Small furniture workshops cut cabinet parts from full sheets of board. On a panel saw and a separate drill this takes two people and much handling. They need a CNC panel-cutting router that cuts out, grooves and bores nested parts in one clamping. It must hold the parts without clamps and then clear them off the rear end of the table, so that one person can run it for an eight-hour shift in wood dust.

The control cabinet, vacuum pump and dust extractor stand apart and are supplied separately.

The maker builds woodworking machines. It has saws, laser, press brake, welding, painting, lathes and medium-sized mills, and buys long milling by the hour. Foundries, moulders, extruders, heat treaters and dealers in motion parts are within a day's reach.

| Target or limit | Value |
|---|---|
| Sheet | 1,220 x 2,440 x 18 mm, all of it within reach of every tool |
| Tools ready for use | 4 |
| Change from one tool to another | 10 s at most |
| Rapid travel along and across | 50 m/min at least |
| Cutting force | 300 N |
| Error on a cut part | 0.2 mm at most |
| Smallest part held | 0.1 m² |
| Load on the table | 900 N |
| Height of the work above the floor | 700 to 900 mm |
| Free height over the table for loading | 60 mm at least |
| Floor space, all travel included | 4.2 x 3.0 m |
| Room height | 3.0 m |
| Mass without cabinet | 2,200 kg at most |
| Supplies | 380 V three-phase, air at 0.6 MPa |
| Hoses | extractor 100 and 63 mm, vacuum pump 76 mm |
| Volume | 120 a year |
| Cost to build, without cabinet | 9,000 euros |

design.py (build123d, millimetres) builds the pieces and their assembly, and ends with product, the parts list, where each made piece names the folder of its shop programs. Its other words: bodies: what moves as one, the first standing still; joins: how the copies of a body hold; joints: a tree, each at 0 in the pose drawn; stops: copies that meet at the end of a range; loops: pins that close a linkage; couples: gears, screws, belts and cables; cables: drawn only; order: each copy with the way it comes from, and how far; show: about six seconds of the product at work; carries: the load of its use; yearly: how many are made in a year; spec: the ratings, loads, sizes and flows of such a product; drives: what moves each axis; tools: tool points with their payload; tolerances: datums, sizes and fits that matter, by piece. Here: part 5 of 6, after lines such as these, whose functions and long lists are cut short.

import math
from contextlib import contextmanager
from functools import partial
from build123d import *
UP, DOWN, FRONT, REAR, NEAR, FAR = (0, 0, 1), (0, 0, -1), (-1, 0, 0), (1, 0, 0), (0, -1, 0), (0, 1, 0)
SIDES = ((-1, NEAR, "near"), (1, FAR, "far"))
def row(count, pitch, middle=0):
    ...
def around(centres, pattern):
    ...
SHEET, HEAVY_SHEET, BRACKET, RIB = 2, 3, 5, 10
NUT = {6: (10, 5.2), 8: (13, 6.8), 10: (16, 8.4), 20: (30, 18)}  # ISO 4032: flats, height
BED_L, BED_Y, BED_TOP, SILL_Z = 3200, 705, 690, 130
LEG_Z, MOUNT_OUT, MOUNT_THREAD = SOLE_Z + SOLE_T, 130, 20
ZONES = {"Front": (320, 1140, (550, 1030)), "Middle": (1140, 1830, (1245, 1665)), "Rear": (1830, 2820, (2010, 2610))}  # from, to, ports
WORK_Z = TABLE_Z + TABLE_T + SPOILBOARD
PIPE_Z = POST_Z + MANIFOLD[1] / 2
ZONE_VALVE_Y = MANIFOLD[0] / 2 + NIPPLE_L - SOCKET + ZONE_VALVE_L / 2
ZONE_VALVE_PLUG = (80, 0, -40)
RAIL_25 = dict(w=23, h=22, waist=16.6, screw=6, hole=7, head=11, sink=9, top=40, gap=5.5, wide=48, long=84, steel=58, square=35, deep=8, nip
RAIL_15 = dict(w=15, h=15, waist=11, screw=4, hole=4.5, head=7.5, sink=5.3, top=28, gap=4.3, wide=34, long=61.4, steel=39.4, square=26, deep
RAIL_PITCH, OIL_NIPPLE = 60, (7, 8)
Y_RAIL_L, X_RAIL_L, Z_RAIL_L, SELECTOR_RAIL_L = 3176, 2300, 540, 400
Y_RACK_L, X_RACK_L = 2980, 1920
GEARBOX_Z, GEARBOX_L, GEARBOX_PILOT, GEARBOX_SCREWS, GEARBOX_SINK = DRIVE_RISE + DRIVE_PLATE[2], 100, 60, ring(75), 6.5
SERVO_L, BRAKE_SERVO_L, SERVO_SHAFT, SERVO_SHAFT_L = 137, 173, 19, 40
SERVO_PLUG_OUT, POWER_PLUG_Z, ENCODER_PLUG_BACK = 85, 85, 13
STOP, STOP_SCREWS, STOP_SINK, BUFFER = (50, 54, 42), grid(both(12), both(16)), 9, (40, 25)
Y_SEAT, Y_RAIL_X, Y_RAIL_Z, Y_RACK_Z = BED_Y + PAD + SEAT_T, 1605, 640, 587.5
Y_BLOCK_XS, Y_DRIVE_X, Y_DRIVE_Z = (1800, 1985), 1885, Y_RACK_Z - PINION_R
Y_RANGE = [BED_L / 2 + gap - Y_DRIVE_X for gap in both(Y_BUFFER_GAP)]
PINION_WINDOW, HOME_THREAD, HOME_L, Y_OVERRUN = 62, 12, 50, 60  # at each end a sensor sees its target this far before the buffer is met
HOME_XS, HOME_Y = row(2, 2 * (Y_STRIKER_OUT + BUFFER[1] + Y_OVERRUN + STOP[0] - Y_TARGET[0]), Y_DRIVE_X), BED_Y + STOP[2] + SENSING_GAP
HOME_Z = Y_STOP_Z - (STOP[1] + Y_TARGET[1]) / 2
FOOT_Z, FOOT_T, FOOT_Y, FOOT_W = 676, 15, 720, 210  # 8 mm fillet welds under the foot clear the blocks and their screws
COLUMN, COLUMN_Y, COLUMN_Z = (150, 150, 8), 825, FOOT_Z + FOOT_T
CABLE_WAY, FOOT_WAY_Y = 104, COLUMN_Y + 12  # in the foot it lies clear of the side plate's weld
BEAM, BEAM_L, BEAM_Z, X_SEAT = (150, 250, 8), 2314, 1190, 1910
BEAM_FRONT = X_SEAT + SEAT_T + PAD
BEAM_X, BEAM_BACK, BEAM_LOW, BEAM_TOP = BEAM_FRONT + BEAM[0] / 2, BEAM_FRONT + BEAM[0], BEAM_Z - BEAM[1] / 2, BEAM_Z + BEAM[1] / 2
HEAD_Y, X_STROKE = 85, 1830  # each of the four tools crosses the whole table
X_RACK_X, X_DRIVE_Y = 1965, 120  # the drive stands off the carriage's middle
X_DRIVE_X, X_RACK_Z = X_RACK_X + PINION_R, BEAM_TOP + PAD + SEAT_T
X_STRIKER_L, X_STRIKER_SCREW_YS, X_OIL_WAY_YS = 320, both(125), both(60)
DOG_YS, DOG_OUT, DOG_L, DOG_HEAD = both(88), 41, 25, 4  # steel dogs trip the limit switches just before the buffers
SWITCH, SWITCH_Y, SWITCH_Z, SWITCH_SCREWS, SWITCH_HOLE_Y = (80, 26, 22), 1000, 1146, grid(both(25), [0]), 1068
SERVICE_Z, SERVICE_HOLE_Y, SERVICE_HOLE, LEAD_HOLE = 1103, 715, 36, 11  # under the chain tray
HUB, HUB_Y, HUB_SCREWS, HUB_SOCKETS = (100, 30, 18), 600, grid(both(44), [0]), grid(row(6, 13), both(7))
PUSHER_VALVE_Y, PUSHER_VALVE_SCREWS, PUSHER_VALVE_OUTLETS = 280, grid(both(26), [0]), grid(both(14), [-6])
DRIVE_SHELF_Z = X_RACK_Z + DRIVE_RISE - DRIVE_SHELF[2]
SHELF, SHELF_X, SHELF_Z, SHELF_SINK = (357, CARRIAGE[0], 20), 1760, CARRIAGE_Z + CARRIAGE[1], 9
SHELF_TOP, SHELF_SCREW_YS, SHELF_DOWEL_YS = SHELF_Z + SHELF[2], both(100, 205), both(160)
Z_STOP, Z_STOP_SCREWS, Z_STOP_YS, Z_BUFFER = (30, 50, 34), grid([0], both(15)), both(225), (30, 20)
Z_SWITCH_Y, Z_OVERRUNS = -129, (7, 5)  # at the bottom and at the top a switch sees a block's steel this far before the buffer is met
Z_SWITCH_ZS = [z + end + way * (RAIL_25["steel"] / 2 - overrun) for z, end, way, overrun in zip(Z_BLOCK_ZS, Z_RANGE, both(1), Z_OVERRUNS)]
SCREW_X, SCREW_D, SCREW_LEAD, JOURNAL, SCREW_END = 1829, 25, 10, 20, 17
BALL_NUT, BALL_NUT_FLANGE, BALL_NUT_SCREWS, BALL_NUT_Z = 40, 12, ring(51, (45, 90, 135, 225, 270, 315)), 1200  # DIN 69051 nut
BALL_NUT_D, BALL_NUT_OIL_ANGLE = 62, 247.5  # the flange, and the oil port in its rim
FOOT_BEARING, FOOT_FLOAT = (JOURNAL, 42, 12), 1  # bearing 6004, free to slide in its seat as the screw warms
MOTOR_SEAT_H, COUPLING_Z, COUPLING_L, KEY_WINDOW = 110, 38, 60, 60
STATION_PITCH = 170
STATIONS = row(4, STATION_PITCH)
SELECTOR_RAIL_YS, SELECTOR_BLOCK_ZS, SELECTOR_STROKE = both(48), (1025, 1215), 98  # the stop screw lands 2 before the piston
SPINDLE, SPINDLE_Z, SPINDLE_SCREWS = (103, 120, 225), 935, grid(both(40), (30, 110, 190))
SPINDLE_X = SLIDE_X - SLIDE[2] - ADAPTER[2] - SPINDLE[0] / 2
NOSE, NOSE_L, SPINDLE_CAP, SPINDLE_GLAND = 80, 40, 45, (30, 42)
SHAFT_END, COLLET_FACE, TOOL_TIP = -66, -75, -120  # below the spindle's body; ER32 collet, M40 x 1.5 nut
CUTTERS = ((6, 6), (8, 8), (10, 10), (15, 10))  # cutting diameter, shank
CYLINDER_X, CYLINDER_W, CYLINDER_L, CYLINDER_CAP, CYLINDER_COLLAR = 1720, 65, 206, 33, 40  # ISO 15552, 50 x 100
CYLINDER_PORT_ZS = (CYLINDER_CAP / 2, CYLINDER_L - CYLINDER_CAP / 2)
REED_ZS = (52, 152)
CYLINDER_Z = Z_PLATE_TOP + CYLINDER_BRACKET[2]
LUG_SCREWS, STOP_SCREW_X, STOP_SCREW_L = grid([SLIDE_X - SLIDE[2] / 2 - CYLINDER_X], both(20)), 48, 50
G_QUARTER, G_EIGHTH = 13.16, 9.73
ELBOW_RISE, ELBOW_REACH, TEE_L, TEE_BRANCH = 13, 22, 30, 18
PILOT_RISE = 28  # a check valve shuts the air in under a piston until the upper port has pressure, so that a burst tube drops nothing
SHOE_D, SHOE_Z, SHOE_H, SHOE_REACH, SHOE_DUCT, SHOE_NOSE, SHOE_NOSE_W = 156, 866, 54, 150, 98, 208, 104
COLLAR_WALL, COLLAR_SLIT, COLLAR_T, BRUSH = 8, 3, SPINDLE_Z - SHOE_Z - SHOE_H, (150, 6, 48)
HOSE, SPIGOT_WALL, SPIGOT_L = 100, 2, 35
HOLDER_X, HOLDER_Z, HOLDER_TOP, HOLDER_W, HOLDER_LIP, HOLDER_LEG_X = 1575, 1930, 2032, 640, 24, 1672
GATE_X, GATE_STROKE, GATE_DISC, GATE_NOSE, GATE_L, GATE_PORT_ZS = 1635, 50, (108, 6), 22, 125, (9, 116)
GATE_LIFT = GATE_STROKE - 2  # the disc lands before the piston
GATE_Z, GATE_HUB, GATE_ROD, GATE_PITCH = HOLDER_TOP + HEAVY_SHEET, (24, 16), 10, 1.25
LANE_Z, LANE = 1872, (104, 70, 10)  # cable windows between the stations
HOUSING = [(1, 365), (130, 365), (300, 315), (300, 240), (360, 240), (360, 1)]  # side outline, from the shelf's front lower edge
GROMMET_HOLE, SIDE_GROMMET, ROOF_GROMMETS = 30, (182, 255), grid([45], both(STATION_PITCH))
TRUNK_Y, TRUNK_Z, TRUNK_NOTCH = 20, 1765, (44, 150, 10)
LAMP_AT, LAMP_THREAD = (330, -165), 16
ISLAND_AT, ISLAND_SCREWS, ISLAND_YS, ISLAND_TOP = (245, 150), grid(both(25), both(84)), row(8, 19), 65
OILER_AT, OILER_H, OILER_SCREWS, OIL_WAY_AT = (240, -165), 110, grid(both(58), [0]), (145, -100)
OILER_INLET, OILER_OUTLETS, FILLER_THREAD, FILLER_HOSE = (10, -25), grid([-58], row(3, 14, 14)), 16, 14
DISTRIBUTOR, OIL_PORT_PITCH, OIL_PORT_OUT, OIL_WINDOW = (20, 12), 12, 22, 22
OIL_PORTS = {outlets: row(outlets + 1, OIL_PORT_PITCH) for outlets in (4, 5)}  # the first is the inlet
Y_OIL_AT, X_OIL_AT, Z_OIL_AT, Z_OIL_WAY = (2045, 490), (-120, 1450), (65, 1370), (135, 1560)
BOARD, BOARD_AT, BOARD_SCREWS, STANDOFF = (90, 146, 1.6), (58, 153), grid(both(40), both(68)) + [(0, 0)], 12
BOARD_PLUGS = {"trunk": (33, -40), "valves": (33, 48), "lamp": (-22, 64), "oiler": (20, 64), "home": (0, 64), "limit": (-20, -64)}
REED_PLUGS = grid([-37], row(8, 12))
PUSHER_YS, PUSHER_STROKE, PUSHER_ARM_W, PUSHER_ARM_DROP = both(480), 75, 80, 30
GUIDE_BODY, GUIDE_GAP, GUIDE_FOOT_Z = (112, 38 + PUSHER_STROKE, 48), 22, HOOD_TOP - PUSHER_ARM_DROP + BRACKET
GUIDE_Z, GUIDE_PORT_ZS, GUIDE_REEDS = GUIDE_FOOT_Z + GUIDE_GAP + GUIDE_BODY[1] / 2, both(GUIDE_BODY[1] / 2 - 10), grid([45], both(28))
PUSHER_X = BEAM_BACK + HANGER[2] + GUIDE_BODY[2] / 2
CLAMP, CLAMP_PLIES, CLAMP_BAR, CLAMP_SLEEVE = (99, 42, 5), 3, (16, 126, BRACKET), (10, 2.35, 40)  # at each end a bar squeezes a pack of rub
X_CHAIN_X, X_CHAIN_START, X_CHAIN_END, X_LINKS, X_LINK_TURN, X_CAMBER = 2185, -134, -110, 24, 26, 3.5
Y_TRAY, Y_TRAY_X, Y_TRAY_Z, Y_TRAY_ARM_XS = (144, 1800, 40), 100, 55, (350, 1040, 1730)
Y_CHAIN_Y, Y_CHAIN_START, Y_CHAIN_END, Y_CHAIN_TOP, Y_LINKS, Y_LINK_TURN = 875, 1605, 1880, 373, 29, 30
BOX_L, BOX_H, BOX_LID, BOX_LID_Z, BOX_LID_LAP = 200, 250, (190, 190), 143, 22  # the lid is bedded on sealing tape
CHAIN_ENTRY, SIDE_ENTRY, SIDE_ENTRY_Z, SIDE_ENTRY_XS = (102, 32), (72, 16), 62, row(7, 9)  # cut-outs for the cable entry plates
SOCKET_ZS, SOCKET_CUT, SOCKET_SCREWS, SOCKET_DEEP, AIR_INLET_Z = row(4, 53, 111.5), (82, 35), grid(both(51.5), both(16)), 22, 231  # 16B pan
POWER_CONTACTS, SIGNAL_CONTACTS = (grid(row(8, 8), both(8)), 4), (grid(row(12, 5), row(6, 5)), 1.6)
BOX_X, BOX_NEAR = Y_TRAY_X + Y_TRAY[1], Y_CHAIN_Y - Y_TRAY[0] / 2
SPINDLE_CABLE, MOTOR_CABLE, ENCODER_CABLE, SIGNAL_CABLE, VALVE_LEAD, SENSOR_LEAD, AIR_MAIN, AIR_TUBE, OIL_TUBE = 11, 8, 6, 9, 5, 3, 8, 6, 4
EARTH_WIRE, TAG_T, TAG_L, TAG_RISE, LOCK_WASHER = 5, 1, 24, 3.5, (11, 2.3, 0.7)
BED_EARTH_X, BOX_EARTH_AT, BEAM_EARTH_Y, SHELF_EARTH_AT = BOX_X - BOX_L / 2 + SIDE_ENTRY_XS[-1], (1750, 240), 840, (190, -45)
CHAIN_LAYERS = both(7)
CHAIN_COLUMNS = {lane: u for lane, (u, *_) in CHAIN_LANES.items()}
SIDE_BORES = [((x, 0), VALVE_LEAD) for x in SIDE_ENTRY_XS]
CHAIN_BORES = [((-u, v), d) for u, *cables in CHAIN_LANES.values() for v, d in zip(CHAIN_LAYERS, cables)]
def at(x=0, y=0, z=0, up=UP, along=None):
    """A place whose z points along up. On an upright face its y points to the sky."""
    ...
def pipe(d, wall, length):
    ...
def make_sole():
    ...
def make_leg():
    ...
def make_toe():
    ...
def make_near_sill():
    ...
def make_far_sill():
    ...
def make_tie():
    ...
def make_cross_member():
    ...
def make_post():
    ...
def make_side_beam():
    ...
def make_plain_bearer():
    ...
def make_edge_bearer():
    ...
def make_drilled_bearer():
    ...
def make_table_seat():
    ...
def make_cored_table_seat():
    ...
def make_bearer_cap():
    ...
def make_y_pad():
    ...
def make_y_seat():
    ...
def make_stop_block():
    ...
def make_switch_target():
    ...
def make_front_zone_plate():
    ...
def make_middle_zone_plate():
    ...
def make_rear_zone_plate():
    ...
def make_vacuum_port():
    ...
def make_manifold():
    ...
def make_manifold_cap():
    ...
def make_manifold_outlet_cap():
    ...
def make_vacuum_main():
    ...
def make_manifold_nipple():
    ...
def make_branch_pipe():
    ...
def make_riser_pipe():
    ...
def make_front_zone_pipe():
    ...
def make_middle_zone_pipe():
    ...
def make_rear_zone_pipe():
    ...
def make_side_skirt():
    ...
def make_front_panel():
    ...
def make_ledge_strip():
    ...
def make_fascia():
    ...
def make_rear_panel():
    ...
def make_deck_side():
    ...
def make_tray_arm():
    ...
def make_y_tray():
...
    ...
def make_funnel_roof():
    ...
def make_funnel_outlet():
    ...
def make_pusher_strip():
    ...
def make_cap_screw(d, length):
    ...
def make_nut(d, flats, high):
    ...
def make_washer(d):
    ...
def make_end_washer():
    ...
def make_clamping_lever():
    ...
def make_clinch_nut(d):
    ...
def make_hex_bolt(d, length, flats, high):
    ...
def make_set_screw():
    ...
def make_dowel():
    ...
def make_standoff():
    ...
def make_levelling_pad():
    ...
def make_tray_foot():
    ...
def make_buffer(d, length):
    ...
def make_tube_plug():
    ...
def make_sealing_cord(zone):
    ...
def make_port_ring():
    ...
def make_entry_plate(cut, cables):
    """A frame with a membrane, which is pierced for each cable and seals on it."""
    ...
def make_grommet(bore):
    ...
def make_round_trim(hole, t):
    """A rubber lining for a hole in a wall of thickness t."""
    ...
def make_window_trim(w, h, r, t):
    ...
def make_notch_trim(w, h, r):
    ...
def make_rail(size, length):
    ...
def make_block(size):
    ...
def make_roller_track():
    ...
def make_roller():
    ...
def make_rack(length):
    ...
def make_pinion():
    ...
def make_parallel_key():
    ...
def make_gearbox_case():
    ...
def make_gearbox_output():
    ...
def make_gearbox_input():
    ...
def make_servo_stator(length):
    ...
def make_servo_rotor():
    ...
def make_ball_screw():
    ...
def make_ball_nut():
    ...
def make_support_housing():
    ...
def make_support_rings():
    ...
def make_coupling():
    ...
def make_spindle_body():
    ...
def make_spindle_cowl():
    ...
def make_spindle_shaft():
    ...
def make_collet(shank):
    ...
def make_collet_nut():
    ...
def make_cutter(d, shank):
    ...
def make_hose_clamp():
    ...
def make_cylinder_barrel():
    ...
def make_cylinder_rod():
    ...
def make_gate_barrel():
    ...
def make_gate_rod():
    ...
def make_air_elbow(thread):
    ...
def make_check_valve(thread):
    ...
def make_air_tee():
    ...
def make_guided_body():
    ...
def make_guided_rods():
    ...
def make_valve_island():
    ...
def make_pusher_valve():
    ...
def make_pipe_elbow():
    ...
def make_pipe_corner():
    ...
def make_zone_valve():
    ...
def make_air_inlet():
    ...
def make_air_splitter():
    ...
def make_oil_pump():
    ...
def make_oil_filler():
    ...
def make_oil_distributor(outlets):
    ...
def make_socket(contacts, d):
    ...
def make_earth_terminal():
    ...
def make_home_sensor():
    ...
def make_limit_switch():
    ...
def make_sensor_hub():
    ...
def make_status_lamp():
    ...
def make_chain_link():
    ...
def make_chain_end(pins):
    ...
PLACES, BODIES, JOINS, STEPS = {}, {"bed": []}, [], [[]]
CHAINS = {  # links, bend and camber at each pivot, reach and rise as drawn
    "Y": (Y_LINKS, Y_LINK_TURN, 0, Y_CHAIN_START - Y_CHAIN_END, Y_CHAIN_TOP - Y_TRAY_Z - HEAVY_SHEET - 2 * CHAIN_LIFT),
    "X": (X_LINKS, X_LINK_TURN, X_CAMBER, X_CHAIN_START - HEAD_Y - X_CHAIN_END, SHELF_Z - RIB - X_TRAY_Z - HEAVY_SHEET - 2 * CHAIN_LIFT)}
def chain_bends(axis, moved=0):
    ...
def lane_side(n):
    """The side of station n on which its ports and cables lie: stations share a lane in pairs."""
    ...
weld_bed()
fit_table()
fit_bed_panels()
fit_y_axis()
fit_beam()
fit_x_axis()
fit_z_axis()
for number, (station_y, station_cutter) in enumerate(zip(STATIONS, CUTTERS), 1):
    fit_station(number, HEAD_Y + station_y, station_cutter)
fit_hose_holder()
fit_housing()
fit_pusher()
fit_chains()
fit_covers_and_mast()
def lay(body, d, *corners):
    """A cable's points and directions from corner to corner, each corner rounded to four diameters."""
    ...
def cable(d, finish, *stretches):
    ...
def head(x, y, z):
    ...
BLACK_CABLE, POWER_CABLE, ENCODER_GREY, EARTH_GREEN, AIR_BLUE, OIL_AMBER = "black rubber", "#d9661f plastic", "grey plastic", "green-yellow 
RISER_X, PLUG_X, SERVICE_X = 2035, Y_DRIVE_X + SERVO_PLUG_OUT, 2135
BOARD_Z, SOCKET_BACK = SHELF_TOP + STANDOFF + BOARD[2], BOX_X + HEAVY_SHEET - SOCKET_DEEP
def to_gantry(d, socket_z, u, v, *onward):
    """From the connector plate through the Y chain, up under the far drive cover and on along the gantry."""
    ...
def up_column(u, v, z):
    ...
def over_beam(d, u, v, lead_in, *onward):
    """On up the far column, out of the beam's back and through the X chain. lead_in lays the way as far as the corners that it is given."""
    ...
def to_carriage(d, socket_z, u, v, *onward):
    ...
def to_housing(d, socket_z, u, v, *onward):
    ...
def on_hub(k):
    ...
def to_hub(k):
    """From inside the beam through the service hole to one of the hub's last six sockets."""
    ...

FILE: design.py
def out_of(place, lead):
    """The last two corners of a line that runs straight into a place, against its z."""
    return tuple((place * Pos(0, 0, lead)).position), tuple(place.position)


def on_board(plug, lift):
    x, y = around([BOARD_AT], [plug])[0]
    return head(SHELF_X + x, y, BOARD_Z + lift), head(SHELF_X + x, y, BOARD_Z + 2)


def wire_drives():
    for v, d, finish, socket_z, plug in zip(CHAIN_LAYERS, (MOTOR_CABLE, ENCODER_CABLE), (POWER_CABLE, ENCODER_GREY), SOCKET_ZS[1:3], (lambda _: POWER_PLUG_Z, lambda length: length - ENCODER_PLUG_BACK)):
        out = GEARBOX_Z + GEARBOX_L + plug(SERVO_L)
        y = Y_SEAT + out
        cable(d, finish, to_gantry(d, socket_z, CHAIN_COLUMNS["far Y"], v, (RISER_X, y, Y_DRIVE_Z), (PLUG_X, y, Y_DRIVE_Z)))
        u = CHAIN_COLUMNS["near Y"]
        cable(d, finish, to_gantry(d, socket_z, u, v, *up_column(u, v, BEAM_Z), (BEAM_X - v, -COLUMN_Y, BEAM_Z), (BEAM_X - v, -COLUMN_Y, FOOT_Z - 45), (RISER_X + 15, -y, Y_DRIVE_Z), (PLUG_X, -y, Y_DRIVE_Z)))
        u, z = CHAIN_COLUMNS["X"], X_RACK_Z + out
        cable(d, finish, to_carriage(d, socket_z, u, v, head(X_CHAIN_X + u, X_DRIVE_Y, z), head(X_DRIVE_X + SERVO_PLUG_OUT, X_DRIVE_Y, z)))
        u, z = CHAIN_COLUMNS["Z"], SHELF_TOP + MOTOR_SEAT_H + plug(BRAKE_SERVO_L)
        cable(d, finish, to_housing(d, socket_z, u, v, head(1990, TRUNK_Y - v, TRUNK_Z + u), head(1960, 0, z), head(SCREW_X + SERVO_PLUG_OUT, 0, z)))


def wire_gantry():
    u, (low, high) = CHAIN_COLUMNS["gantry"], CHAIN_LAYERS
    through = lambda v, x: (*up_column(u, v, SERVICE_Z - 3), (BEAM_X - v, SERVICE_HOLE_Y - v, SERVICE_Z - 3), (x, SERVICE_HOLE_Y - v, SERVICE_Z - 3))
    cable(ENCODER_CABLE, BLACK_CABLE, to_gantry(ENCODER_CABLE, SOCKET_ZS[3], u, low, *through(low, BEAM_BACK + 24), (BEAM_BACK + HUB[2] / 2, HUB_Y + HUB[0] / 2, SERVICE_Z)))
    inlet = (PUSHER_VALVE_Y, SERVICE_Z + 6)
    cable(AIR_TUBE, AIR_BLUE, to_gantry(AIR_TUBE, AIR_INLET_Z, u, high, *through(high, SERVICE_X + 20), (SERVICE_X + 20, *inlet), (BEAM_BACK + HUB[2], *inlet)))
    for n, (side, _, _) in enumerate(SIDES):
        inside = (BEAM_X, SERVICE_HOLE_Y + side * 70, BEAM_Z - 15)
        cable(SENSOR_LEAD, BLACK_CABLE, lay("gantry", SENSOR_LEAD, (BEAM_FRONT - 14, side * (SWITCH_Y + SWITCH[0] / 2), SWITCH_Z), (BEAM_FRONT - 14, side * SWITCH_HOLE_Y, SWITCH_Z),
                                            (BEAM_X, side * SWITCH_HOLE_Y, SWITCH_Z), (BEAM_X, side * SWITCH_Y, inside[2]), inside, *to_hub(3 * n)))
        for k, x in enumerate(HOME_XS, 1):
            y, z = side * (COLUMN_Y + 5 * k), FOOT_Z - 20
            cable(SENSOR_LEAD, BLACK_CABLE, lay("gantry", SENSOR_LEAD, (x, side * (HOME_Y + HOME_L), HOME_Z), (x, y, HOME_Z), (x, y, z), (BEAM_X - 25, y, z),
                                                (BEAM_X - 25, y, BEAM_Z - 15), inside, *to_hub(3 * n + k)))
        for k, (_, _, ports) in enumerate(ZONES.values()):
            x, y, z = BOX_X - BOX_L / 2 + SIDE_ENTRY_XS[3 * n + k], side * ZONE_VALVE_Y, Y_TRAY_Z + SIDE_ENTRY_Z
            pin, plug_x = (Y_CHAIN_Y - 36, Y_TRAY_Z + SOCKET_ZS[3]), ports[1] + ZONE_VALVE_PLUG[0]
            cable(VALVE_LEAD, BLACK_CABLE, lay("bed", VALVE_LEAD, (SOCKET_BACK, *pin), (x, *pin), (x, pin[0], z), (x, y, z), (plug_x, y, z), (plug_x, y, PIPE_Z + ZONE_VALVE_PLUG[2])))


def wire_pusher():
    coil, face = (PUSHER_VALVE_Y + 48, SERVICE_Z + 5), PUSHER_X + GUIDE_BODY[2] / 2
    cable(SENSOR_LEAD, BLACK_CABLE, lay("gantry", SENSOR_LEAD, (BEAM_BACK + 24, *coil), (SERVICE_X, *coil), *on_hub(1)))
    for (side, _, _), y, sockets in zip(SIDES, PUSHER_YS, ((0, 2), (3, 4))):
        x, mouth, (low, high) = face + ELBOW_RISE, y - side * ELBOW_REACH, [GUIDE_Z + z for z in GUIDE_PORT_ZS]
        for (dy, dz), end in zip(PUSHER_VALVE_OUTLETS, ((x, mouth, low), (x, mouth - side * TEE_L, high))):
            tee = at(BEAM_BACK + HUB[2], PUSHER_VALVE_Y + dy, SERVICE_Z + dz, REAR, DOWN)
            outlet = tee * (at(TEE_BRANCH, 0, TEE_L / 2, REAR) if side > 0 else at(z=TEE_L))
            along = [(x + 20 + dy, y + 200, SERVICE_Z + dz)] * (side < 0)
            cable(AIR_TUBE, AIR_BLUE, lay("gantry", AIR_TUBE, end, (x, end[1] - side * 45, end[2]), *along, *out_of(outlet, 50 - side * dy)))
        branch, pilot = mouth - side * TEE_L / 2, face + PILOT_RISE
        cable(AIR_TUBE, AIR_BLUE, lay("gantry", AIR_TUBE, (x, branch, high - TEE_BRANCH), (x, branch, high - TEE_L), (pilot, mouth - side * TEE_L, low), (pilot, mouth, low)))
        for (dy, dz), k in zip(GUIDE_REEDS, sockets):
            reed = (y + dy, GUIDE_Z + dz)
            cable(SENSOR_LEAD, BLACK_CABLE, lay("gantry", SENSOR_LEAD, (face + 3, *reed), (face + 24 + k, *reed), (face + 24 + k, reed[0], SERVICE_Z + 16), (face + 24 + k, HUB_Y - 40, SERVICE_Z + 16), *on_hub(k)))


def wire_housing():
    u, (low, high) = CHAIN_COLUMNS["head"], CHAIN_LAYERS
    island = lambda x, y, z: head(SHELF_X + ISLAND_AT[0] + x, ISLAND_AT[1] + y, SHELF_TOP + z)
    oiler = lambda x, y, z: head(SHELF_X + OILER_AT[0] + x, OILER_AT[1] + y, SHELF_TOP + z)
    cable(SIGNAL_CABLE, BLACK_CABLE, to_housing(SIGNAL_CABLE, SOCKET_ZS[3], u, low, head(1965, TRUNK_Y - low, TRUNK_Z + u), *on_board(BOARD_PLUGS["trunk"], 55)))
    cable(AIR_MAIN, AIR_BLUE, to_housing(AIR_MAIN, AIR_INLET_Z, u, high, head(1925, TRUNK_Y - high, TRUNK_Z + u), island(-80, -60, 13), island(-35, -60, 13)))
    cable(ENCODER_CABLE, BLACK_CABLE, lay("carriage", ENCODER_CABLE, island(-43, 30, 13), island(-75, 30, 13), *on_board(BOARD_PLUGS["valves"], 60)))
    lamp = lambda z: head(SHELF_X + LAMP_AT[0], LAMP_AT[1], SHELF_Z + HOUSING[3][1] - z)
    switch, (lower, upper) = lambda dy, z: head(SCREW_X, Z_SWITCH_Y + dy, z), [z + SWITCH[0] / 2 for z in Z_SWITCH_ZS]
    for plug, start in (("lamp", (lamp(14), lamp(45))), ("oiler", (oiler(-20, 25, OILER_H), oiler(-20, 25, OILER_H + 30))),
                        ("home", (switch(0, upper), switch(0, 1830), head(1925, -70, 1830))),
                        ("limit", (switch(0, lower), switch(0, upper - 140), switch(20, upper - 100), switch(20, upper + 10), switch(3.5, upper + 45), switch(3.5, 1826), head(1925, -66, 1826)))):
        cable(SENSOR_LEAD, BLACK_CABLE, lay("carriage", SENSOR_LEAD, *start, head(1925, 90, 1830), *on_board(BOARD_PLUGS[plug], 70)))
    for n, y in enumerate(STATIONS, 1):
        lane, slide = lane_side(n), f"selector {n}"
        u, v, lane_y = CHAIN_COLUMNS["odd spindles" if n % 2 else "even spindles"], CHAIN_LAYERS[n < 3], y + lane * 68
        gland = lambda z, dy=SPINDLE_GLAND[1]: head(SPINDLE_X + SPINDLE_GLAND[0], y + lane * dy, SPINDLE_Z + SPINDLE[2] + SPINDLE_CAP + z)
        cable(SPINDLE_CABLE, POWER_CABLE,
              to_housing(SPINDLE_CABLE, SOCKET_ZS[0], u, v, head(2070, TRUNK_Y - v, TRUNK_Z + u), head(2010, TRUNK_Y - v, LANE_Z + 20), head(1915, lane_y, LANE_Z + 20), head(1700, lane_y, LANE_Z + 20), head(1675, lane_y, LANE_Z - 25)),
              [["Z slide", head(1610, y + lane * 78, 1560), DOWN]], lay(slide, SPINDLE_CABLE, gland(30), gland(10)))
        tube_y, pilot_y = (y + lane * (CYLINDER_W / 2 + rise) for rise in (ELBOW_RISE, PILOT_RISE))
        check_z, tee_z = (CYLINDER_Z + z + ELBOW_REACH for z in CYLINDER_PORT_ZS)
        cable(AIR_TUBE, AIR_BLUE, lay("Z slide", AIR_TUBE, head(CYLINDER_X - TEE_BRANCH, tube_y, tee_z + TEE_L / 2), head(CYLINDER_X - 45, tube_y, tee_z + TEE_L / 2),
                                      head(CYLINDER_X - 45, tube_y, tee_z - 50), head(CYLINDER_X, pilot_y, check_z + 25), head(CYLINDER_X, pilot_y, check_z)))
        for k, outlet in enumerate((check_z, tee_z + TEE_L)):
            z, past_elbow = LANE_Z + 10 * k, [head(CYLINDER_X + 20, tube_y, tee_z + TEE_L), head(CYLINDER_X + 20, tube_y, check_z + 70)] * (k == 0)
            valve = lambda z, column: island(12 - 24 * k, ISLAND_YS[2 * n - 2 + column], z - SHELF_TOP)
            cable(AIR_TUBE, AIR_BLUE, lay("carriage", AIR_TUBE, valve(SHELF_TOP + ISLAND_TOP, 0), valve(z, 0), head(1915, tube_y, z), head(SHELF_X - 15, tube_y, z)),
                  [["Z slide", head(1670, y + lane * 62, 1735), DOWN]], lay("Z slide", AIR_TUBE, *past_elbow, head(CYLINDER_X, tube_y, outlet + 10), head(CYLINDER_X, tube_y, outlet)))
            reed_y, reed_z = y + lane * (CYLINDER_W / 2 + 2), CYLINDER_Z + REED_ZS[k]
            cable(SENSOR_LEAD, BLACK_CABLE, lay("Z slide", SENSOR_LEAD, head(CYLINDER_X, reed_y, reed_z), head(CYLINDER_X - 20, y + lane * 70, reed_z), head(CYLINDER_X - 20, y + lane * 70, reed_z + 20)),
                  [["Z slide", head(1670, y + lane * 72, 1735), UP]],
                  lay("carriage", SENSOR_LEAD, head(SHELF_X - 15, y + lane * 58, LANE_Z - 15 - 5 * k), *([head(1925, y + lane * 58, 1845), head(1925, 100, 1845)] if y < 0 else [head(1800, y + lane * 58, 1850)]),
                      *on_board(REED_PLUGS[2 * n - 2 + k], 60)))
            roof = lambda z: head(SHELF_X + ROOF_GROMMETS[0][0] + 8 * k - 4, y + lane * (STATION_PITCH / 2 - 4), z)
            elbow = lambda z: head(GATE_X + 15 + ELBOW_RISE, y, GATE_Z + GATE_PORT_ZS[k] + ELBOW_REACH + z)
            crest = head(GATE_X + 75, y + lane * 20, GATE_Z + GATE_PORT_ZS[k] + 62)
            cable(AIR_TUBE, "#8d949c plastic", [["carriage", elbow(0), UP], ["carriage", crest, (0.9, lane * 0.44, 0)]],
                  lay("carriage", AIR_TUBE, roof(GATE_Z + 10), roof(1995), head(1930, y + lane * 60, 1985), valve(1900, 1), valve(SHELF_TOP + ISLAND_TOP, 1)))
        cable(HOSE + 6, "#c4ada0 plastic", [["carriage", head(GATE_X, y, HOLDER_Z - 23), DOWN], ["carriage", head(GATE_X - 8, y, HOLDER_Z - 130), (-0.14, 0, -0.99)],
                                            [slide, head(SPINDLE_X - SHOE_REACH + 8, y, SHOE_Z + SHOE_DUCT + 150), (-0.14, 0, -0.99)], [slide, head(SPINDLE_X - SHOE_REACH, y, SHOE_Z + SHOE_DUCT + 23), DOWN]])


def wire_earth():
    carriage, bed, gantry, box = (out_of(tag * at(TAG_L, 0, TAG_RISE, REAR), 25) for tag in PLACES["Earth terminal"])
    pin, z = (Y_CHAIN_Y - 30, Y_TRAY_Z + SOCKET_ZS[0]), Y_TRAY_Z + SIDE_ENTRY_Z
    cable(EARTH_WIRE, EARTH_GREEN, lay("bed", EARTH_WIRE, (SOCKET_BACK, *pin), (BOX_EARTH_AT[0], *pin), *box))
    cable(EARTH_WIRE, EARTH_GREEN, lay("bed", EARTH_WIRE, (SOCKET_BACK, *pin), (SOCKET_BACK - 12, *pin), (BED_EARTH_X, pin[0], z), (BED_EARTH_X, BED_Y + TAG_RISE, z), bed[1]))
    u, (low, high), hole = CHAIN_COLUMNS["earth"], CHAIN_LAYERS, (SERVICE_HOLE_Y, SERVICE_Z - 3)
    cable(EARTH_WIRE, EARTH_GREEN, to_gantry(EARTH_WIRE, SOCKET_ZS[0], u, low, *up_column(u, 0, hole[1]), (BEAM_X, *hole), (BEAM_BACK + 40, *hole), *gantry))
    cable(EARTH_WIRE, EARTH_GREEN, to_housing(EARTH_WIRE, SOCKET_ZS[0], u, high, head(SHELF_X + SHELF_EARTH_AT[0], TRUNK_Y, TRUNK_Z + u), *carriage))


def oil_line(body, *corners):
    cable(OIL_TUBE, OIL_AMBER, lay(body, OIL_TUBE, *corners))


def oil_ports(place, outlets):
    return [tuple((place * Pos(x, OIL_PORT_OUT, DISTRIBUTOR[1] / 2)).position) for x in OIL_PORTS[outlets]]


def nipples(axis):
    return [tuple((block * Pos(RAIL_25["long"] / 2 + OIL_NIPPLE[1], 0, RAIL_25["nipple"])).position) for block in PLACES[f"{axis} block"]]


def lay_oil_lines():
    """The pump feeds a metering distributor for each axis, and these the twelve main blocks and the ball nut.

    The racks are greased by hand, and so are the selector blocks, whose nipples face the slides' open ends.
    """
    (y_inlet, *y_outlets), (x_inlet, *x_outlets) = (oil_ports(place, 4) for place in PLACES["Oil distributor"])
    z_inlet, *z_outlets = oil_ports(PLACES["Z oil distributor"][0], 5)
    pump = PLACES["Oil pump"][0]
    to_x, to_z, to_y = (out_of(pump * at(x, y, OILER_H - 20, FRONT), 37)[::-1] for x, y in OILER_OUTLETS)
    cable(FILLER_HOSE, OIL_AMBER, lay("carriage", FILLER_HOSE, *out_of(PLACES["Oil filler"][0] * at(z=-14, up=DOWN), 35)[::-1], tuple((pump * Pos(*OILER_INLET, OILER_H + 10)).position)))

    u, v = CHAIN_COLUMNS["earth"], CHAIN_LAYERS[0]
    cable(OIL_TUBE, OIL_AMBER, over_beam(OIL_TUBE, u, v, partial(lay, "gantry", OIL_TUBE, y_inlet, (*y_inlet[:2], Y_DRIVE_Z)),
                                         head(X_CHAIN_X + u, TRUNK_Y - v, TRUNK_Z + u), head(to_y[1][0], TRUNK_Y - v, TRUNK_Z + u), *to_y[::-1]))
    for k, (outlet, (x, y, z)) in enumerate(zip(y_outlets, nipples("Y"))):
        side, window_x, riser_x = math.copysign(1, y), row(2, 6, sum(Y_BLOCK_XS) / 2)[k % 2], BEAM_X + 20 + 6 * k
        across = [(riser_x, COLUMN_Y, z), (riser_x, COLUMN_Y, BEAM_Z), (riser_x, -COLUMN_Y, BEAM_Z), (riser_x, -COLUMN_Y, z)] if side < 0 else [(outlet[0], COLUMN_Y, z)]
        oil_line("gantry", outlet, (*outlet[:2], Y_DRIVE_Z), *across, (window_x, side * COLUMN_Y, z), (window_x, y, z), (x, y, z))

    way = lambda dy, z: head(SHELF_X + OIL_WAY_AT[0], OIL_WAY_AT[1] + dy, z)
    x, y, z = x_inlet
    oil_line("carriage", *to_x, way(-3, SHELF_TOP + 40), way(-3, SHELF_Z - 60), (x, y + 40, z + 60), (x, y + 40, z - 25), (x, y, z - 25), x_inlet)
    near_low, far_low, near_high, far_high = nipples("X")
    for k, (outlet, drop_y, nipple) in enumerate(zip(x_outlets, (100, *X_OIL_WAY_YS[::-1], -100), (far_high, far_low, near_low, near_high))):
        level = DRIVE_SHELF_Z - 8 * (k + 1)
        oil_line("carriage", outlet, (*outlet[:2], level), head(nipple[0], drop_y, level), head(nipple[0], drop_y, nipple[2]), nipple)

    (y, z), x, loop_z = Z_OIL_WAY, SCREW_X - 6, z_inlet[2] - 50  # a loop hangs between carriage plate and Z plate
    cable(OIL_TUBE, OIL_AMBER, lay("carriage", OIL_TUBE, *to_z, way(3, SHELF_TOP + 40), way(3, z), way(y - OIL_WAY_AT[1], z), head(x, y, z), head(x, y, z - 25)),
          lay("Z slide", OIL_TUBE, head(x, y, loop_z + 20), head(x, y, loop_z), (x, z_inlet[1], loop_z), (*z_inlet[:2], z_inlet[2] - 12), z_inlet))
    far_low, far_high, near_low, near_high = nipples("Z")
    under, over = lambda nipple: ((*nipple[:2], nipple[2] - 28), nipple), lambda nipple: ((*nipple[:2], nipple[2] + 28), nipple)
    nut = out_of(PLACES["Ball nut"][0] * Rot(0, 0, BALL_NUT_OIL_ANGLE) * at(BALL_NUT_D / 2 + OIL_NIPPLE[1], 0, -BALL_NUT_FLANGE / 2, REAR), 14)
    for k, (outlet, end) in enumerate(zip(z_outlets, (under(far_high), over(far_low), nut, over(near_low), under(near_high)))):
        x, drop_y, level = outlet[0], outlet[1] if k < 2 else HEAD_Y - 50 - 18 * k, outlet[2] - 68 + 10 * k
        oil_line("Z slide", outlet, *[(*outlet[:2], level), (x, drop_y, level)] * (k >= 2), (x, drop_y, end[0][2]), *end)


wire_drives()
wire_gantry()
wire_pusher()
wire_housing()
wire_earth()
lay_oil_lines()

def show():
    moves, now, through = [], {"Y": 0, "X": 0}, WORK_Z - SPINDLE_Z - TOOL_TIP

    def go(seconds, **targets):
        targets = {name.replace("_", " "): value for name, value in targets.items()}
        steps = max(1, math.ceil(max(abs(targets.get(axis, now[axis]) - now[axis]) for axis in CHAINS) / 45))
        for k in range(1, steps + 1):
            move = {name: now.get(name, 0) + (value - now.get(name, 0)) * k / steps for name, value in targets.items()}
            for axis in CHAINS.keys() & targets.keys():
                bends = [b - a for a, b in zip(chain_bends(axis), chain_bends(axis, move[axis]))]
                move |= {f"{axis} link {n}": round(bend, 3) for n, bend in enumerate(bends, 1) if n not in (1, len(bends) - 3)}
            moves.append({"move": move, "seconds": seconds / steps, "steady": steps > 1})
        now.update(targets)

    go(0.8, Z=120, Y=-300, X=450, **{f"selector_{n}": SELECTOR_STROKE for n in (2, 3, 4)}, **{f"dust_gate_{n}": -GATE_LIFT for n in (2, 3, 4)})
    go(0.6, Z=through, spindle_1=720)
    go(0.9, Y=-1150, spindle_1=1800)
    go(0.9, X=-430, spindle_1=2880)
    for n in (2, 3, 4):
        go(0.7, Z=50, **{f"selector_{n - 1}": SELECTOR_STROKE, f"dust_gate_{n - 1}": -GATE_LIFT, f"selector_{n}": 0, f"dust_gate_{n}": 0})
        go(0.3, Z=through, **{f"spindle_{n}": 720})
    go(0.3, Z=100)
    go(0.5, Y=Y_RANGE[0] + Y_OVERRUN)
    go(0.4, pusher=-PUSHER_STROKE)
    go(2, Y=Y_RANGE[1] - Y_OVERRUN, X=0)
    return moves


if __name__ == "__main__":
    assembly = Compound(children=[
        *[place * piece for piece in [make_levelling_pad()] for place in PLACES["Levelling pad"]],  # Levelling pad
        *[place * piece for piece in [make_sole()] for place in PLACES["Sole"]],  # Sole
        *[place * piece for piece in [make_leg()] for place in PLACES["Leg"]],  # Leg
        *[place * piece for piece in [make_toe()] for place in PLACES["Toe"]],  # Toe
        *[place * piece for piece in [make_near_sill()] for place in PLACES["Near sill"]],  # Near sill
        *[place * piece for piece in [make_far_sill()] for place in PLACES["Far sill"]],  # Far sill
        *[place * piece for piece in [make_tie()] for place in PLACES["Tie"]],  # Tie
        *[place * piece for piece in [make_manifold()] for place in PLACES["Manifold"]],  # Manifold
        *[place * piece for piece in [make_manifold_cap()] for place in PLACES["Manifold cap"]],  # Manifold cap
        *[place * piece for piece in [make_manifold_outlet_cap()] for place in PLACES["Manifold outlet cap"]],  # Manifold outlet cap
        *[place * piece for piece in [make_vacuum_main()] for place in PLACES["Vacuum main"]],  # Vacuum main
        *[place * piece for piece in [make_manifold_nipple()] for place in PLACES["Manifold nipple"]],  # Manifold nipple
        *[place * piece for piece in [make_post()] for place in PLACES["Post"]],  # Post
        *[place * piece for piece in [make_side_beam()] for place in PLACES["Side beam"]],  # Side beam
        *[place * piece for piece in [make_y_pad()] for place in PLACES["Y pad"]],  # Y pad
        *[place * piece for piece in [make_cross_member()] for place in PLACES["Cross member"]],  # Cross member
        *[place * piece for piece in [make_plain_bearer()] for place in PLACES["Plain bearer"]],  # Plain bearer
        *[place * piece for piece in [make_drilled_bearer()] for place in PLACES["Drilled bearer"]],  # Drilled bearer
        *[place * piece for piece in [make_edge_bearer()] for place in PLACES["Edge bearer"]],  # Edge bearer
        *[place * piece for piece in [make_y_seat()] for place in PLACES["Y seat"]],  # Y seat
        *[place * piece for piece in [make_table_seat()] for place in PLACES["Table seat"]],  # Table seat
        *[place * piece for piece in [make_cored_table_seat()] for place in PLACES["Cored table seat"]],  # Cored table seat
        *[place * piece for piece in [make_bearer_cap()] for place in PLACES["Bearer cap"]],  # Bearer cap
        *[place * piece for piece in [make_nut(20, *NUT[20])] for place in PLACES["Nut M20"]],  # Nut M20
        *[place * piece for piece in [make_hex_bolt(MOUNT_THREAD, 80, 30, 12.5)] for place in PLACES["Levelling screw"]],  # Levelling screw
        *[place * piece for piece in [make_zone_valve()] for place in PLACES["Zone valve"]],  # Zone valve
        *[place * piece for piece in [make_branch_pipe()] for place in PLACES["Branch pipe"]],  # Branch pipe
        *[place * piece for piece in [make_pipe_corner()] for place in PLACES["Pipe corner"]],  # Pipe corner
        *[place * piece for piece in [make_front_zone_pipe()] for place in PLACES["Front zone pipe"]],  # Front zone pipe
        *[place * piece for piece in [make_pipe_elbow()] for place in PLACES["Pipe elbow"]],  # Pipe elbow
        *[place * piece for piece in [make_riser_pipe()] for place in PLACES["Riser pipe"]],  # Riser pipe
        *[place * piece for piece in [make_front_zone_plate()] for place in PLACES["Front zone plate"]],  # Front zone plate
        *[place * piece for piece in [make_washer(6)] for place in PLACES["Sealing washer M6"]],  # Sealing washer M6
        *[place * piece for piece in [make_vacuum_port()] for place in PLACES["Vacuum port"]],  # Vacuum port
        *[place * piece for piece in [make_port_ring()] for place in PLACES["Port ring"]],  # Port ring
        *[place * piece for piece in [make_sealing_cord("Front")] for place in PLACES["Front sealing cord"]],  # Front sealing cord
        *[place * piece for piece in [make_middle_zone_pipe()] for place in PLACES["Middle zone pipe"]],  # Middle zone pipe
        *[place * piece for piece in [make_middle_zone_plate()] for place in PLACES["Middle zone plate"]],  # Middle zone plate
        *[place * piece for piece in [make_sealing_cord("Middle")] for place in PLACES["Middle sealing cord"]],  # Middle sealing cord
        *[place * piece for piece in [make_rear_zone_pipe()] for place in PLACES["Rear zone pipe"]],  # Rear zone pipe
        *[place * piece for piece in [make_rear_zone_plate()] for place in PLACES["Rear zone plate"]],  # Rear zone plate
        *[place * piece for piece in [make_sealing_cord("Rear")] for place in PLACES["Rear sealing cord"]],  # Rear sealing cord
        *[place * piece for piece in [make_front_panel()] for place in PLACES["Front panel"]],  # Front panel
        *[place * piece for piece in [make_clinch_nut(4)] for place in PLACES["Clinch nut M4"]],  # Clinch nut M4
        *[place * piece for piece in [make_ledge_strip()] for place in PLACES["Ledge strip"]],  # Ledge strip
        *[place * piece for piece in [make_fascia()] for place in PLACES["Fascia"]],  # Fascia
        *[place * piece for piece in [make_rear_panel()] for place in PLACES["Rear panel"]],  # Rear panel
        *[place * piece for piece in [make_deck_side()] for place in PLACES["Deck side"]],  # Deck side
        *[place * piece for piece in [make_clinch_nut(5)] for place in PLACES["Clinch nut M5"]],  # Clinch nut M5
        *[place * piece for piece in [make_roller_track()] for place in PLACES["Roller track"]],  # Roller track
        *[place * piece for piece in [make_roller()] for place in PLACES["Roller"]],  # Roller
        *[place * piece for piece in [make_side_skirt()] for place in PLACES["Side skirt"]],  # Side skirt
        *[place * piece for piece in [make_rail(RAIL_25, Y_RAIL_L)] for place in PLACES["Y rail"]],  # Y rail
        *[place * piece for piece in [make_block(RAIL_25)] for place in PLACES["Y block"]],  # Y block
        *[place * piece for piece in [make_rack(Y_RACK_L)] for place in PLACES["Y rack"]],  # Y rack
        *[place * piece for piece in [make_stop_block()] for place in PLACES["Stop block"]],  # Stop block
        *[place * piece for piece in [make_switch_target()] for place in PLACES["Switch target"]],  # Switch target
        *[place * piece for piece in [make_buffer(*BUFFER)] for place in PLACES["Buffer"]],  # Buffer
        *[place * piece for piece in [make_side_plate()] for place in PLACES["Side plate"]],  # Side plate
        *[place * piece for piece in [make_far_side_plate()] for place in PLACES["Far side plate"]],  # Far side plate
        *[place * piece for piece in [make_y_striker()] for place in PLACES["Y striker"]],  # Y striker
        *[place * piece for piece in [make_column_foot()] for place in PLACES["Column foot"]],  # Column foot
        *[place * piece for piece in [make_foot_rib()] for place in PLACES["Foot rib"]],  # Foot rib
        *[place * piece for piece in [make_column()] for place in PLACES["Column"]],  # Column
        *[place * piece for piece in [make_column_gusset()] for place in PLACES["Column gusset"]],  # Column gusset
        *[place * piece for piece in [make_column_flange()] for place in PLACES["Column flange"]],  # Column flange
        *[place * piece for piece in [make_round_trim(CABLE_WAY, FOOT_T)] for place in PLACES["Foot trim"]],  # Foot trim
        *[place * piece for piece in [make_home_sensor()] for place in PLACES["Home sensor"]],  # Home sensor
        *[place * piece for piece in [make_nut(12, 18, 6)] for place in PLACES["Thin nut M12"]],  # Thin nut M12
        *[place * piece for piece in [make_gearbox_case()] for place in PLACES["Gearbox case"]],  # Gearbox case
        *[place * piece for piece in [make_gearbox_output()] for place in PLACES["Gearbox output"]],  # Gearbox output
        *[place * piece for piece in [make_gearbox_input()] for place in PLACES["Gearbox input"]],  # Gearbox input
        *[place * piece for piece in [make_cap_screw(5, 16)] for place in PLACES["Gearbox hub screw"]],  # Gearbox hub screw
        *[place * piece for piece in [make_drive_plate()] for place in PLACES["Drive plate"]],  # Drive plate
        *[place * piece for piece in [make_parallel_key()] for place in PLACES["Parallel key"]],  # Parallel key
        *[place * piece for piece in [make_pinion()] for place in PLACES["Y pinion"]],  # Y pinion
        *[place * piece for piece in [make_end_washer()] for place in PLACES["End washer"]],  # End washer
        *[place * piece for piece in [make_set_screw()] for place in PLACES["Set screw"]],  # Set screw
        *[place * piece for piece in [make_servo_stator(SERVO_L)] for place in PLACES["Servo stator"]],  # Servo stator
        *[place * piece for piece in [make_servo_rotor()] for place in PLACES["Servo rotor"]],  # Servo rotor
        *[place * piece for piece in [make_washer(8)] for place in PLACES["Washer M8"]],  # Washer M8
        *[place * piece for piece in [make_dowel()] for place in PLACES["Dowel"]],  # Dowel
        *[place * piece for piece in [make_oil_distributor(4)] for place in PLACES["Oil distributor"]],  # Oil distributor
        *[place * piece for piece in [make_beam()] for place in PLACES["Beam"]],  # Beam
        *[place * piece for piece in [make_diaphragm()] for place in PLACES["Diaphragm"]],  # Diaphragm
        *[place * piece for piece in [make_beam_cap()] for place in PLACES["Beam cap"]],  # Beam cap
        *[place * piece for piece in [make_beam_seat()] for place in PLACES["Beam seat"]],  # Beam seat
        *[place * piece for piece in [make_x_rail_pad()] for place in PLACES["X rail pad"]],  # X rail pad
        *[place * piece for piece in [make_x_rack_pad()] for place in PLACES["X rack pad"]],  # X rack pad
        *[place * piece for piece in [make_x_rail_seat()] for place in PLACES["X rail seat"]],  # X rail seat
        *[place * piece for piece in [make_x_rack_seat()] for place in PLACES["X rack seat"]],  # X rack seat
        *[place * piece for piece in [make_washer(12)] for place in PLACES["Washer M12"]],  # Washer M12
        *[place * piece for piece in [make_round_trim(CABLE_WAY, BEAM[2])] for place in PLACES["Beam trim"]],  # Beam trim
        *[place * piece for piece in [make_round_trim(SERVICE_HOLE, BEAM[2])] for place in PLACES["Service grommet"]],  # Service grommet
        *[place * piece for piece in [make_round_trim(LEAD_HOLE, BEAM[2])] for place in PLACES["Lead grommet"]],  # Lead grommet
        *[place * piece for piece in [make_rail(RAIL_25, X_RAIL_L)] for place in PLACES["X rail"]],  # X rail
        *[place * piece for piece in [make_block(RAIL_25)] for place in PLACES["X block"]],  # X block
        *[place * piece for piece in [make_rack(X_RACK_L)] for place in PLACES["X rack"]],  # X rack
        *[place * piece for piece in [make_limit_switch()] for place in PLACES["Limit switch"]],  # Limit switch
        *[place * piece for piece in [make_carriage_plate()] for place in PLACES["Carriage plate"]],  # Carriage plate
        *[place * piece for piece in [make_x_striker()] for place in PLACES["X striker"]],  # X striker
        *[place * piece for piece in [make_nut(6, *NUT[6])] for place in PLACES["Nut M6"]],  # Nut M6
        *[place * piece for piece in [make_hex_bolt(6, DOG_L, 10, DOG_HEAD)] for place in PLACES["Switch dog"]],  # Switch dog
        *[place * piece for piece in [make_drive_shelf()] for place in PLACES["Drive shelf"]],  # Drive shelf
        *[place * piece for piece in [make_knee()] for place in PLACES["Knee"]],  # Knee
        *[place * piece for piece in [make_pinion()] for place in PLACES["X pinion"]],  # X pinion
        *[place * piece for piece in [make_pinion_guard()] for place in PLACES["Pinion guard"]],  # Pinion guard
        *[place * piece for piece in [make_rail(RAIL_25, Z_RAIL_L)] for place in PLACES["Z rail"]],  # Z rail
        *[place * piece for piece in [make_block(RAIL_25)] for place in PLACES["Z block"]],  # Z block
        *[place * piece for piece in [make_z_stop()] for place in PLACES["Z stop"]],  # Z stop
        *[place * piece for piece in [make_buffer(*Z_BUFFER)] for place in PLACES["Z buffer"]],  # Z buffer
        *[place * piece for piece in [make_screw_foot()] for place in PLACES["Screw foot"]],  # Screw foot
        *[place * piece for piece in [pipe(FOOT_BEARING[1], 7.45, FOOT_BEARING[2])] for place in PLACES["Foot bearing outer ring"]],  # Foot bearing outer ring
        *[place * piece for piece in [pipe(JOURNAL + 7, 3.5, FOOT_BEARING[2])] for place in PLACES["Foot bearing inner ring"]],  # Foot bearing inner ring
        *[place * piece for piece in [make_ball_screw()] for place in PLACES["Ball screw"]],  # Ball screw
        *[place * piece for piece in [make_ball_nut()] for place in PLACES["Ball nut"]],  # Ball nut
        *[place * piece for piece in [make_nut_housing()] for place in PLACES["Nut housing"]],  # Nut housing
        *[place * piece for piece in [make_top_shelf()] for place in PLACES["Top shelf"]],  # Top shelf
        *[place * piece for piece in [make_support_housing()] for place in PLACES["Support housing"]],  # Support housing
        *[place * piece for piece in [make_support_rings()] for place in PLACES["Support bearing rings"]],  # Support bearing rings
        *[place * piece for piece in [make_nut(JOURNAL, 30, 11)] for place in PLACES["Bearing lock nut"]],  # Bearing lock nut
        *[place * piece for piece in [make_coupling()] for place in PLACES["Coupling"]],  # Coupling
        *[place * piece for piece in [make_motor_seat()] for place in PLACES["Motor seat"]],  # Motor seat
        *[place * piece for piece in [make_servo_stator(BRAKE_SERVO_L)] for place in PLACES["Brake servo stator"]],  # Brake servo stator
        *[place * piece for piece in [make_servo_rotor()] for place in PLACES["Brake servo rotor"]],  # Brake servo rotor
        *[place * piece for piece in [make_z_plate()] for place in PLACES["Z plate"]],  # Z plate
        *[place * piece for piece in [make_z_striker()] for place in PLACES["Z striker"]],  # Z striker
        *[place * piece for piece in [make_oil_distributor(5)] for place in PLACES["Z oil distributor"]],  # Z oil distributor
        *[place * piece for piece in [make_rail(RAIL_15, SELECTOR_RAIL_L)] for place in PLACES["Selector rail"]],  # Selector rail
        *[place * piece for piece in [make_block(RAIL_15)] for place in PLACES["Selector block"]],  # Selector block
        *[place * piece for piece in [make_anvil()] for place in PLACES["Anvil"]],  # Anvil
        *[place * piece for piece in [make_slide_plate()] for place in PLACES["Slide plate"]],  # Slide plate
        *[place * piece for piece in [make_rod_lug()] for place in PLACES["Rod lug"]],  # Rod lug
        *[place * piece for piece in [make_nut(8, *NUT[8])] for place in PLACES["Nut M8"]],  # Nut M8
        *[place * piece for piece in [make_hex_bolt(8, STOP_SCREW_L, 13, 5.3)] for place in PLACES["Stop screw"]],  # Stop screw
        *[place * piece for piece in [make_cylinder_barrel()] for place in PLACES["Selector cylinder"]],  # Selector cylinder
        *[place * piece for piece in [make_cylinder_rod()] for place in PLACES["Selector rod"]],  # Selector rod
        *[place * piece for piece in [make_air_elbow(G_QUARTER)] for place in PLACES["Large air elbow"]],  # Large air elbow
        *[place * piece for piece in [make_check_valve(G_QUARTER)] for place in PLACES["Large check valve"]],  # Large check valve
        *[place * piece for piece in [make_air_tee()] for place in PLACES["Air tee"]],  # Air tee
        *[place * piece for piece in [make_cylinder_bracket()] for place in PLACES["Cylinder bracket"]],  # Cylinder bracket
        *[place * piece for piece in [make_nut(16, 24, 8)] for place in PLACES["Thin nut M16"]],  # Thin nut M16
        *[place * piece for piece in [make_spindle_body()] for place in PLACES["Spindle body"]],  # Spindle body
        *[place * piece for piece in [make_spindle_cowl()] for place in PLACES["Spindle cowl"]],  # Spindle cowl
        *[place * piece for piece in [make_spindle_shaft()] for place in PLACES["Spindle shaft"]],  # Spindle shaft
        *[place * piece for piece in [make_spindle_adapter()] for place in PLACES["Spindle adapter"]],  # Spindle adapter
        *[place * piece for piece in [make_collet(6)] for place in PLACES["Collet 6"]],  # Collet 6
        *[place * piece for piece in [make_collet_nut()] for place in PLACES["Collet nut"]],  # Collet nut
        *[place * piece for piece in [make_cutter(*CUTTERS[0])] for place in PLACES["Cutter 6"]],  # Cutter 6
        *[place * piece for piece in [make_shoe_wall()] for place in PLACES["Shoe wall"]],  # Shoe wall
        *[place * piece for piece in [make_shoe_floor()] for place in PLACES["Shoe floor"]],  # Shoe floor
        *[place * piece for piece in [make_shoe_roof()] for place in PLACES["Shoe roof"]],  # Shoe roof
        *[place * piece for piece in [make_shoe_collar()] for place in PLACES["Shoe collar"]],  # Shoe collar
        *[place * piece for piece in [make_hose_spigot()] for place in PLACES["Hose spigot"]],  # Hose spigot
        *[place * piece for piece in [pipe(*BRUSH)] for place in PLACES["Brush"]],  # Brush
        *[place * piece for piece in [make_hose_clamp()] for place in PLACES["Hose clamp"]],  # Hose clamp
        *[place * piece for piece in [make_clamping_lever()] for place in PLACES["Clamping lever"]],  # Clamping lever
        *[place * piece for piece in [make_collet(8)] for place in PLACES["Collet 8"]],  # Collet 8
        *[place * piece for piece in [make_cutter(*CUTTERS[1])] for place in PLACES["Cutter 8"]],  # Cutter 8
        *[place * piece for piece in [make_collet(10)] for place in PLACES["Collet 10"]],  # Collet 10
        *[place * piece for piece in [make_cutter(*CUTTERS[2])] for place in PLACES["Cutter 10"]],  # Cutter 10
        *[place * piece for piece in [make_cutter(*CUTTERS[3])] for place in PLACES["Cutter 15"]],  # Cutter 15
        *[place * piece for piece in [make_bulkhead()] for place in PLACES["Bulkhead"]],  # Bulkhead
        *[place * piece for piece in [make_holder_trough()] for place in PLACES["Holder trough"]],  # Holder trough
        *[place * piece for piece in [make_near_cheek()] for place in PLACES["Near cheek"]],  # Near cheek
        *[place * piece for piece in [make_far_cheek()] for place in PLACES["Far cheek"]],  # Far cheek
        *[place * piece for piece in [make_holder_brace()] for place in PLACES["Holder brace"]],  # Holder brace
        *[place * piece for piece in [make_window_trim(*LANE, HEAVY_SHEET)] for place in PLACES["Lane trim"]],  # Lane trim
        *[place * piece for piece in [make_holder_lid()] for place in PLACES["Holder lid"]],  # Holder lid
        *[place * piece for piece in [make_gate_barrel()] for place in PLACES["Gate cylinder"]],  # Gate cylinder
        *[place * piece for piece in [make_gate_rod()] for place in PLACES["Gate rod"]],  # Gate rod
        *[place * piece for piece in [make_nut(GATE_NOSE, 32, 10)] for place in PLACES["Gate cylinder nut"]],  # Gate cylinder nut
        *[place * piece for piece in [make_air_elbow(G_EIGHTH)] for place in PLACES["Small air elbow"]],  # Small air elbow
        *[place * piece for piece in [make_nut(10, 16, 5)] for place in PLACES["Thin nut M10"]],  # Thin nut M10
        *[place * piece for piece in [make_gate_disc()] for place in PLACES["Gate disc"]],  # Gate disc
        *[place * piece for piece in [make_earth_terminal()] for place in PLACES["Earth terminal"]],  # Earth terminal
        *[place * piece for piece in [pipe(*LOCK_WASHER)] for place in PLACES["Lock washer"]],  # Lock washer
        *[place * piece for piece in [make_valve_island()] for place in PLACES["Valve island"]],  # Valve island
        *[place * piece for piece in [make_oil_pump()] for place in PLACES["Oil pump"]],  # Oil pump
        *[place * piece for piece in [make_standoff()] for place in PLACES["Standoff"]],  # Standoff
        *[place * piece for piece in [make_junction_board()] for place in PLACES["Junction board"]],  # Junction board
        *[place * piece for piece in [make_housing_roof()] for place in PLACES["Housing roof"]],  # Housing roof
        *[place * piece for piece in [make_housing_side()] for place in PLACES["Housing side"]],  # Housing side
        *[place * piece for piece in [make_notch_trim(*TRUNK_NOTCH)] for place in PLACES["Trunk trim"]],  # Trunk trim
        *[place * piece for piece in [make_status_lamp()] for place in PLACES["Status lamp"]],  # Status lamp
        *[place * piece for piece in [make_oil_filler()] for place in PLACES["Oil filler"]],  # Oil filler
        *[place * piece for piece in [make_grommet(True)] for place in PLACES["Grommet"]],  # Grommet
        *[place * piece for piece in [make_window_pane()] for place in PLACES["Window pane"]],  # Window pane
        *[place * piece for piece in [make_grommet(False)] for place in PLACES["Blind grommet"]],  # Blind grommet
        *[place * piece for piece in [make_pusher_hanger()] for place in PLACES["Pusher hanger"]],  # Pusher hanger
        *[place * piece for piece in [make_pusher_hood()] for place in PLACES["Pusher hood"]],  # Pusher hood
        *[place * piece for piece in [make_funnel_side()] for place in PLACES["Funnel side"]],  # Funnel side
        *[place * piece for piece in [make_funnel_back()] for place in PLACES["Funnel back"]],  # Funnel back
        *[place * piece for piece in [make_funnel_roof()] for place in PLACES["Funnel roof"]],  # Funnel roof
        *[place * piece for piece in [make_funnel_outlet()] for place in PLACES["Funnel outlet"]],  # Funnel outlet
        *[place * piece for piece in [make_pusher_arm()] for place in PLACES["Pusher arm"]],  # Pusher arm
        *[place * piece for piece in [make_hood_end()] for place in PLACES["Hood end"]],  # Hood end
        *[place * piece for piece in [make_pusher_strip()] for place in PLACES["Pusher strip"]],  # Pusher strip
        *[place * piece for piece in [make_washer(5)] for place in PLACES["Washer M5"]],  # Washer M5
        *[place * piece for piece in [make_guided_body()] for place in PLACES["Pusher cylinder"]],  # Pusher cylinder
        *[place * piece for piece in [make_guided_rods()] for place in PLACES["Pusher rods"]],  # Pusher rods
        *[place * piece for piece in [make_check_valve(G_EIGHTH)] for place in PLACES["Small check valve"]],  # Small check valve
        *[place * piece for piece in [make_pusher_valve()] for place in PLACES["Pusher valve"]],  # Pusher valve
        *[place * piece for piece in [make_sensor_hub()] for place in PLACES["Sensor hub"]],  # Sensor hub
        *[place * piece for piece in [make_tray_arm()] for place in PLACES["Tray arm"]],  # Tray arm
        *[place * piece for piece in [make_y_tray()] for place in PLACES["Y tray"]],  # Y tray
        *[place * piece for piece in [make_connector_hood()] for place in PLACES["Connector hood"]],  # Connector hood
        *[place * piece for piece in [make_connector_side()] for place in PLACES["Connector side"]],  # Connector side
        *[place * piece for piece in [make_connector_plate()] for place in PLACES["Connector plate"]],  # Connector plate
        *[place * piece for piece in [make_connector_front()] for place in PLACES["Connector front"]],  # Connector front
        *[place * piece for piece in [make_connector_lid()] for place in PLACES["Connector lid"]],  # Connector lid
        *[place * piece for piece in [make_clinch_nut(6)] for place in PLACES["Clinch nut M6"]],  # Clinch nut M6
        *[place * piece for piece in [make_entry_plate(CHAIN_ENTRY, CHAIN_BORES)] for place in PLACES["Chain entry plate"]],  # Chain entry plate
        *[place * piece for piece in [make_entry_plate(SIDE_ENTRY, SIDE_BORES)] for place in PLACES["Side entry plate"]],  # Side entry plate
        *[place * piece for piece in [make_socket(*POWER_CONTACTS)] for place in PLACES["Power socket"]],  # Power socket
        *[place * piece for piece in [make_socket(*SIGNAL_CONTACTS)] for place in PLACES["Cabinet socket"]],  # Cabinet socket
        *[place * piece for piece in [make_air_inlet()] for place in PLACES["Air inlet"]],  # Air inlet
        *[place * piece for piece in [make_air_splitter()] for place in PLACES["Air splitter"]],  # Air splitter
        *[place * piece for piece in [make_nut(10, *NUT[10])] for place in PLACES["Nut M10"]],  # Nut M10
        *[place * piece for piece in [make_tray_foot()] for place in PLACES["Tray foot"]],  # Tray foot
        *[place * piece for piece in [make_tow_bracket()] for place in PLACES["Tow bracket"]],  # Tow bracket
        *[place * piece for piece in [make_chain_end(True)] for place in PLACES["Chain fixed end"]],  # Chain fixed end
        *[place * piece for piece in [make_cable_clamp()] for place in PLACES["Cable clamp"]],  # Cable clamp
        *[place * piece for piece in [pipe(*CLAMP_SLEEVE)] for place in PLACES["Spacer sleeve"]],  # Spacer sleeve
        *[place * piece for piece in [make_clamp_bar()] for place in PLACES["Clamp bar"]],  # Clamp bar
        *[place * piece for piece in [make_chain_link()] for place in PLACES["Chain link"]],  # Chain link
        *[place * piece for piece in [make_chain_end(False)] for place in PLACES["Chain moving end"]],  # Chain moving end
        *[place * piece for piece in [make_x_tray()] for place in PLACES["X tray"]],  # X tray
        *[place * piece for piece in [make_chain_arm()] for place in PLACES["Chain arm"]],  # Chain arm
        *[place * piece for piece in [make_drive_cover()] for place in PLACES["Drive cover"]],  # Drive cover
        *[place * piece for piece in [make_drive_cover_top()] for place in PLACES["Drive cover top"]],  # Drive cover top
        *[place * piece for piece in [make_far_cover_top()] for place in PLACES["Far cover top"]],  # Far cover top
        *[place * piece for piece in [make_mast_foot()] for place in PLACES["Mast foot"]],  # Mast foot
        *[place * piece for piece in [make_mast_tube()] for place in PLACES["Mast tube"]],  # Mast tube
        *[place * piece for piece in [make_mast_ring()] for place in PLACES["Mast ring"]],  # Mast ring
        *[place * piece for piece in [make_tube_plug()] for place in PLACES["Tube plug"]],  # Tube plug
        *[place * piece for piece in [make_cap_screw(6, 16)] for place in PLACES["Cap screw M6x16"]],  # Cap screw M6x16
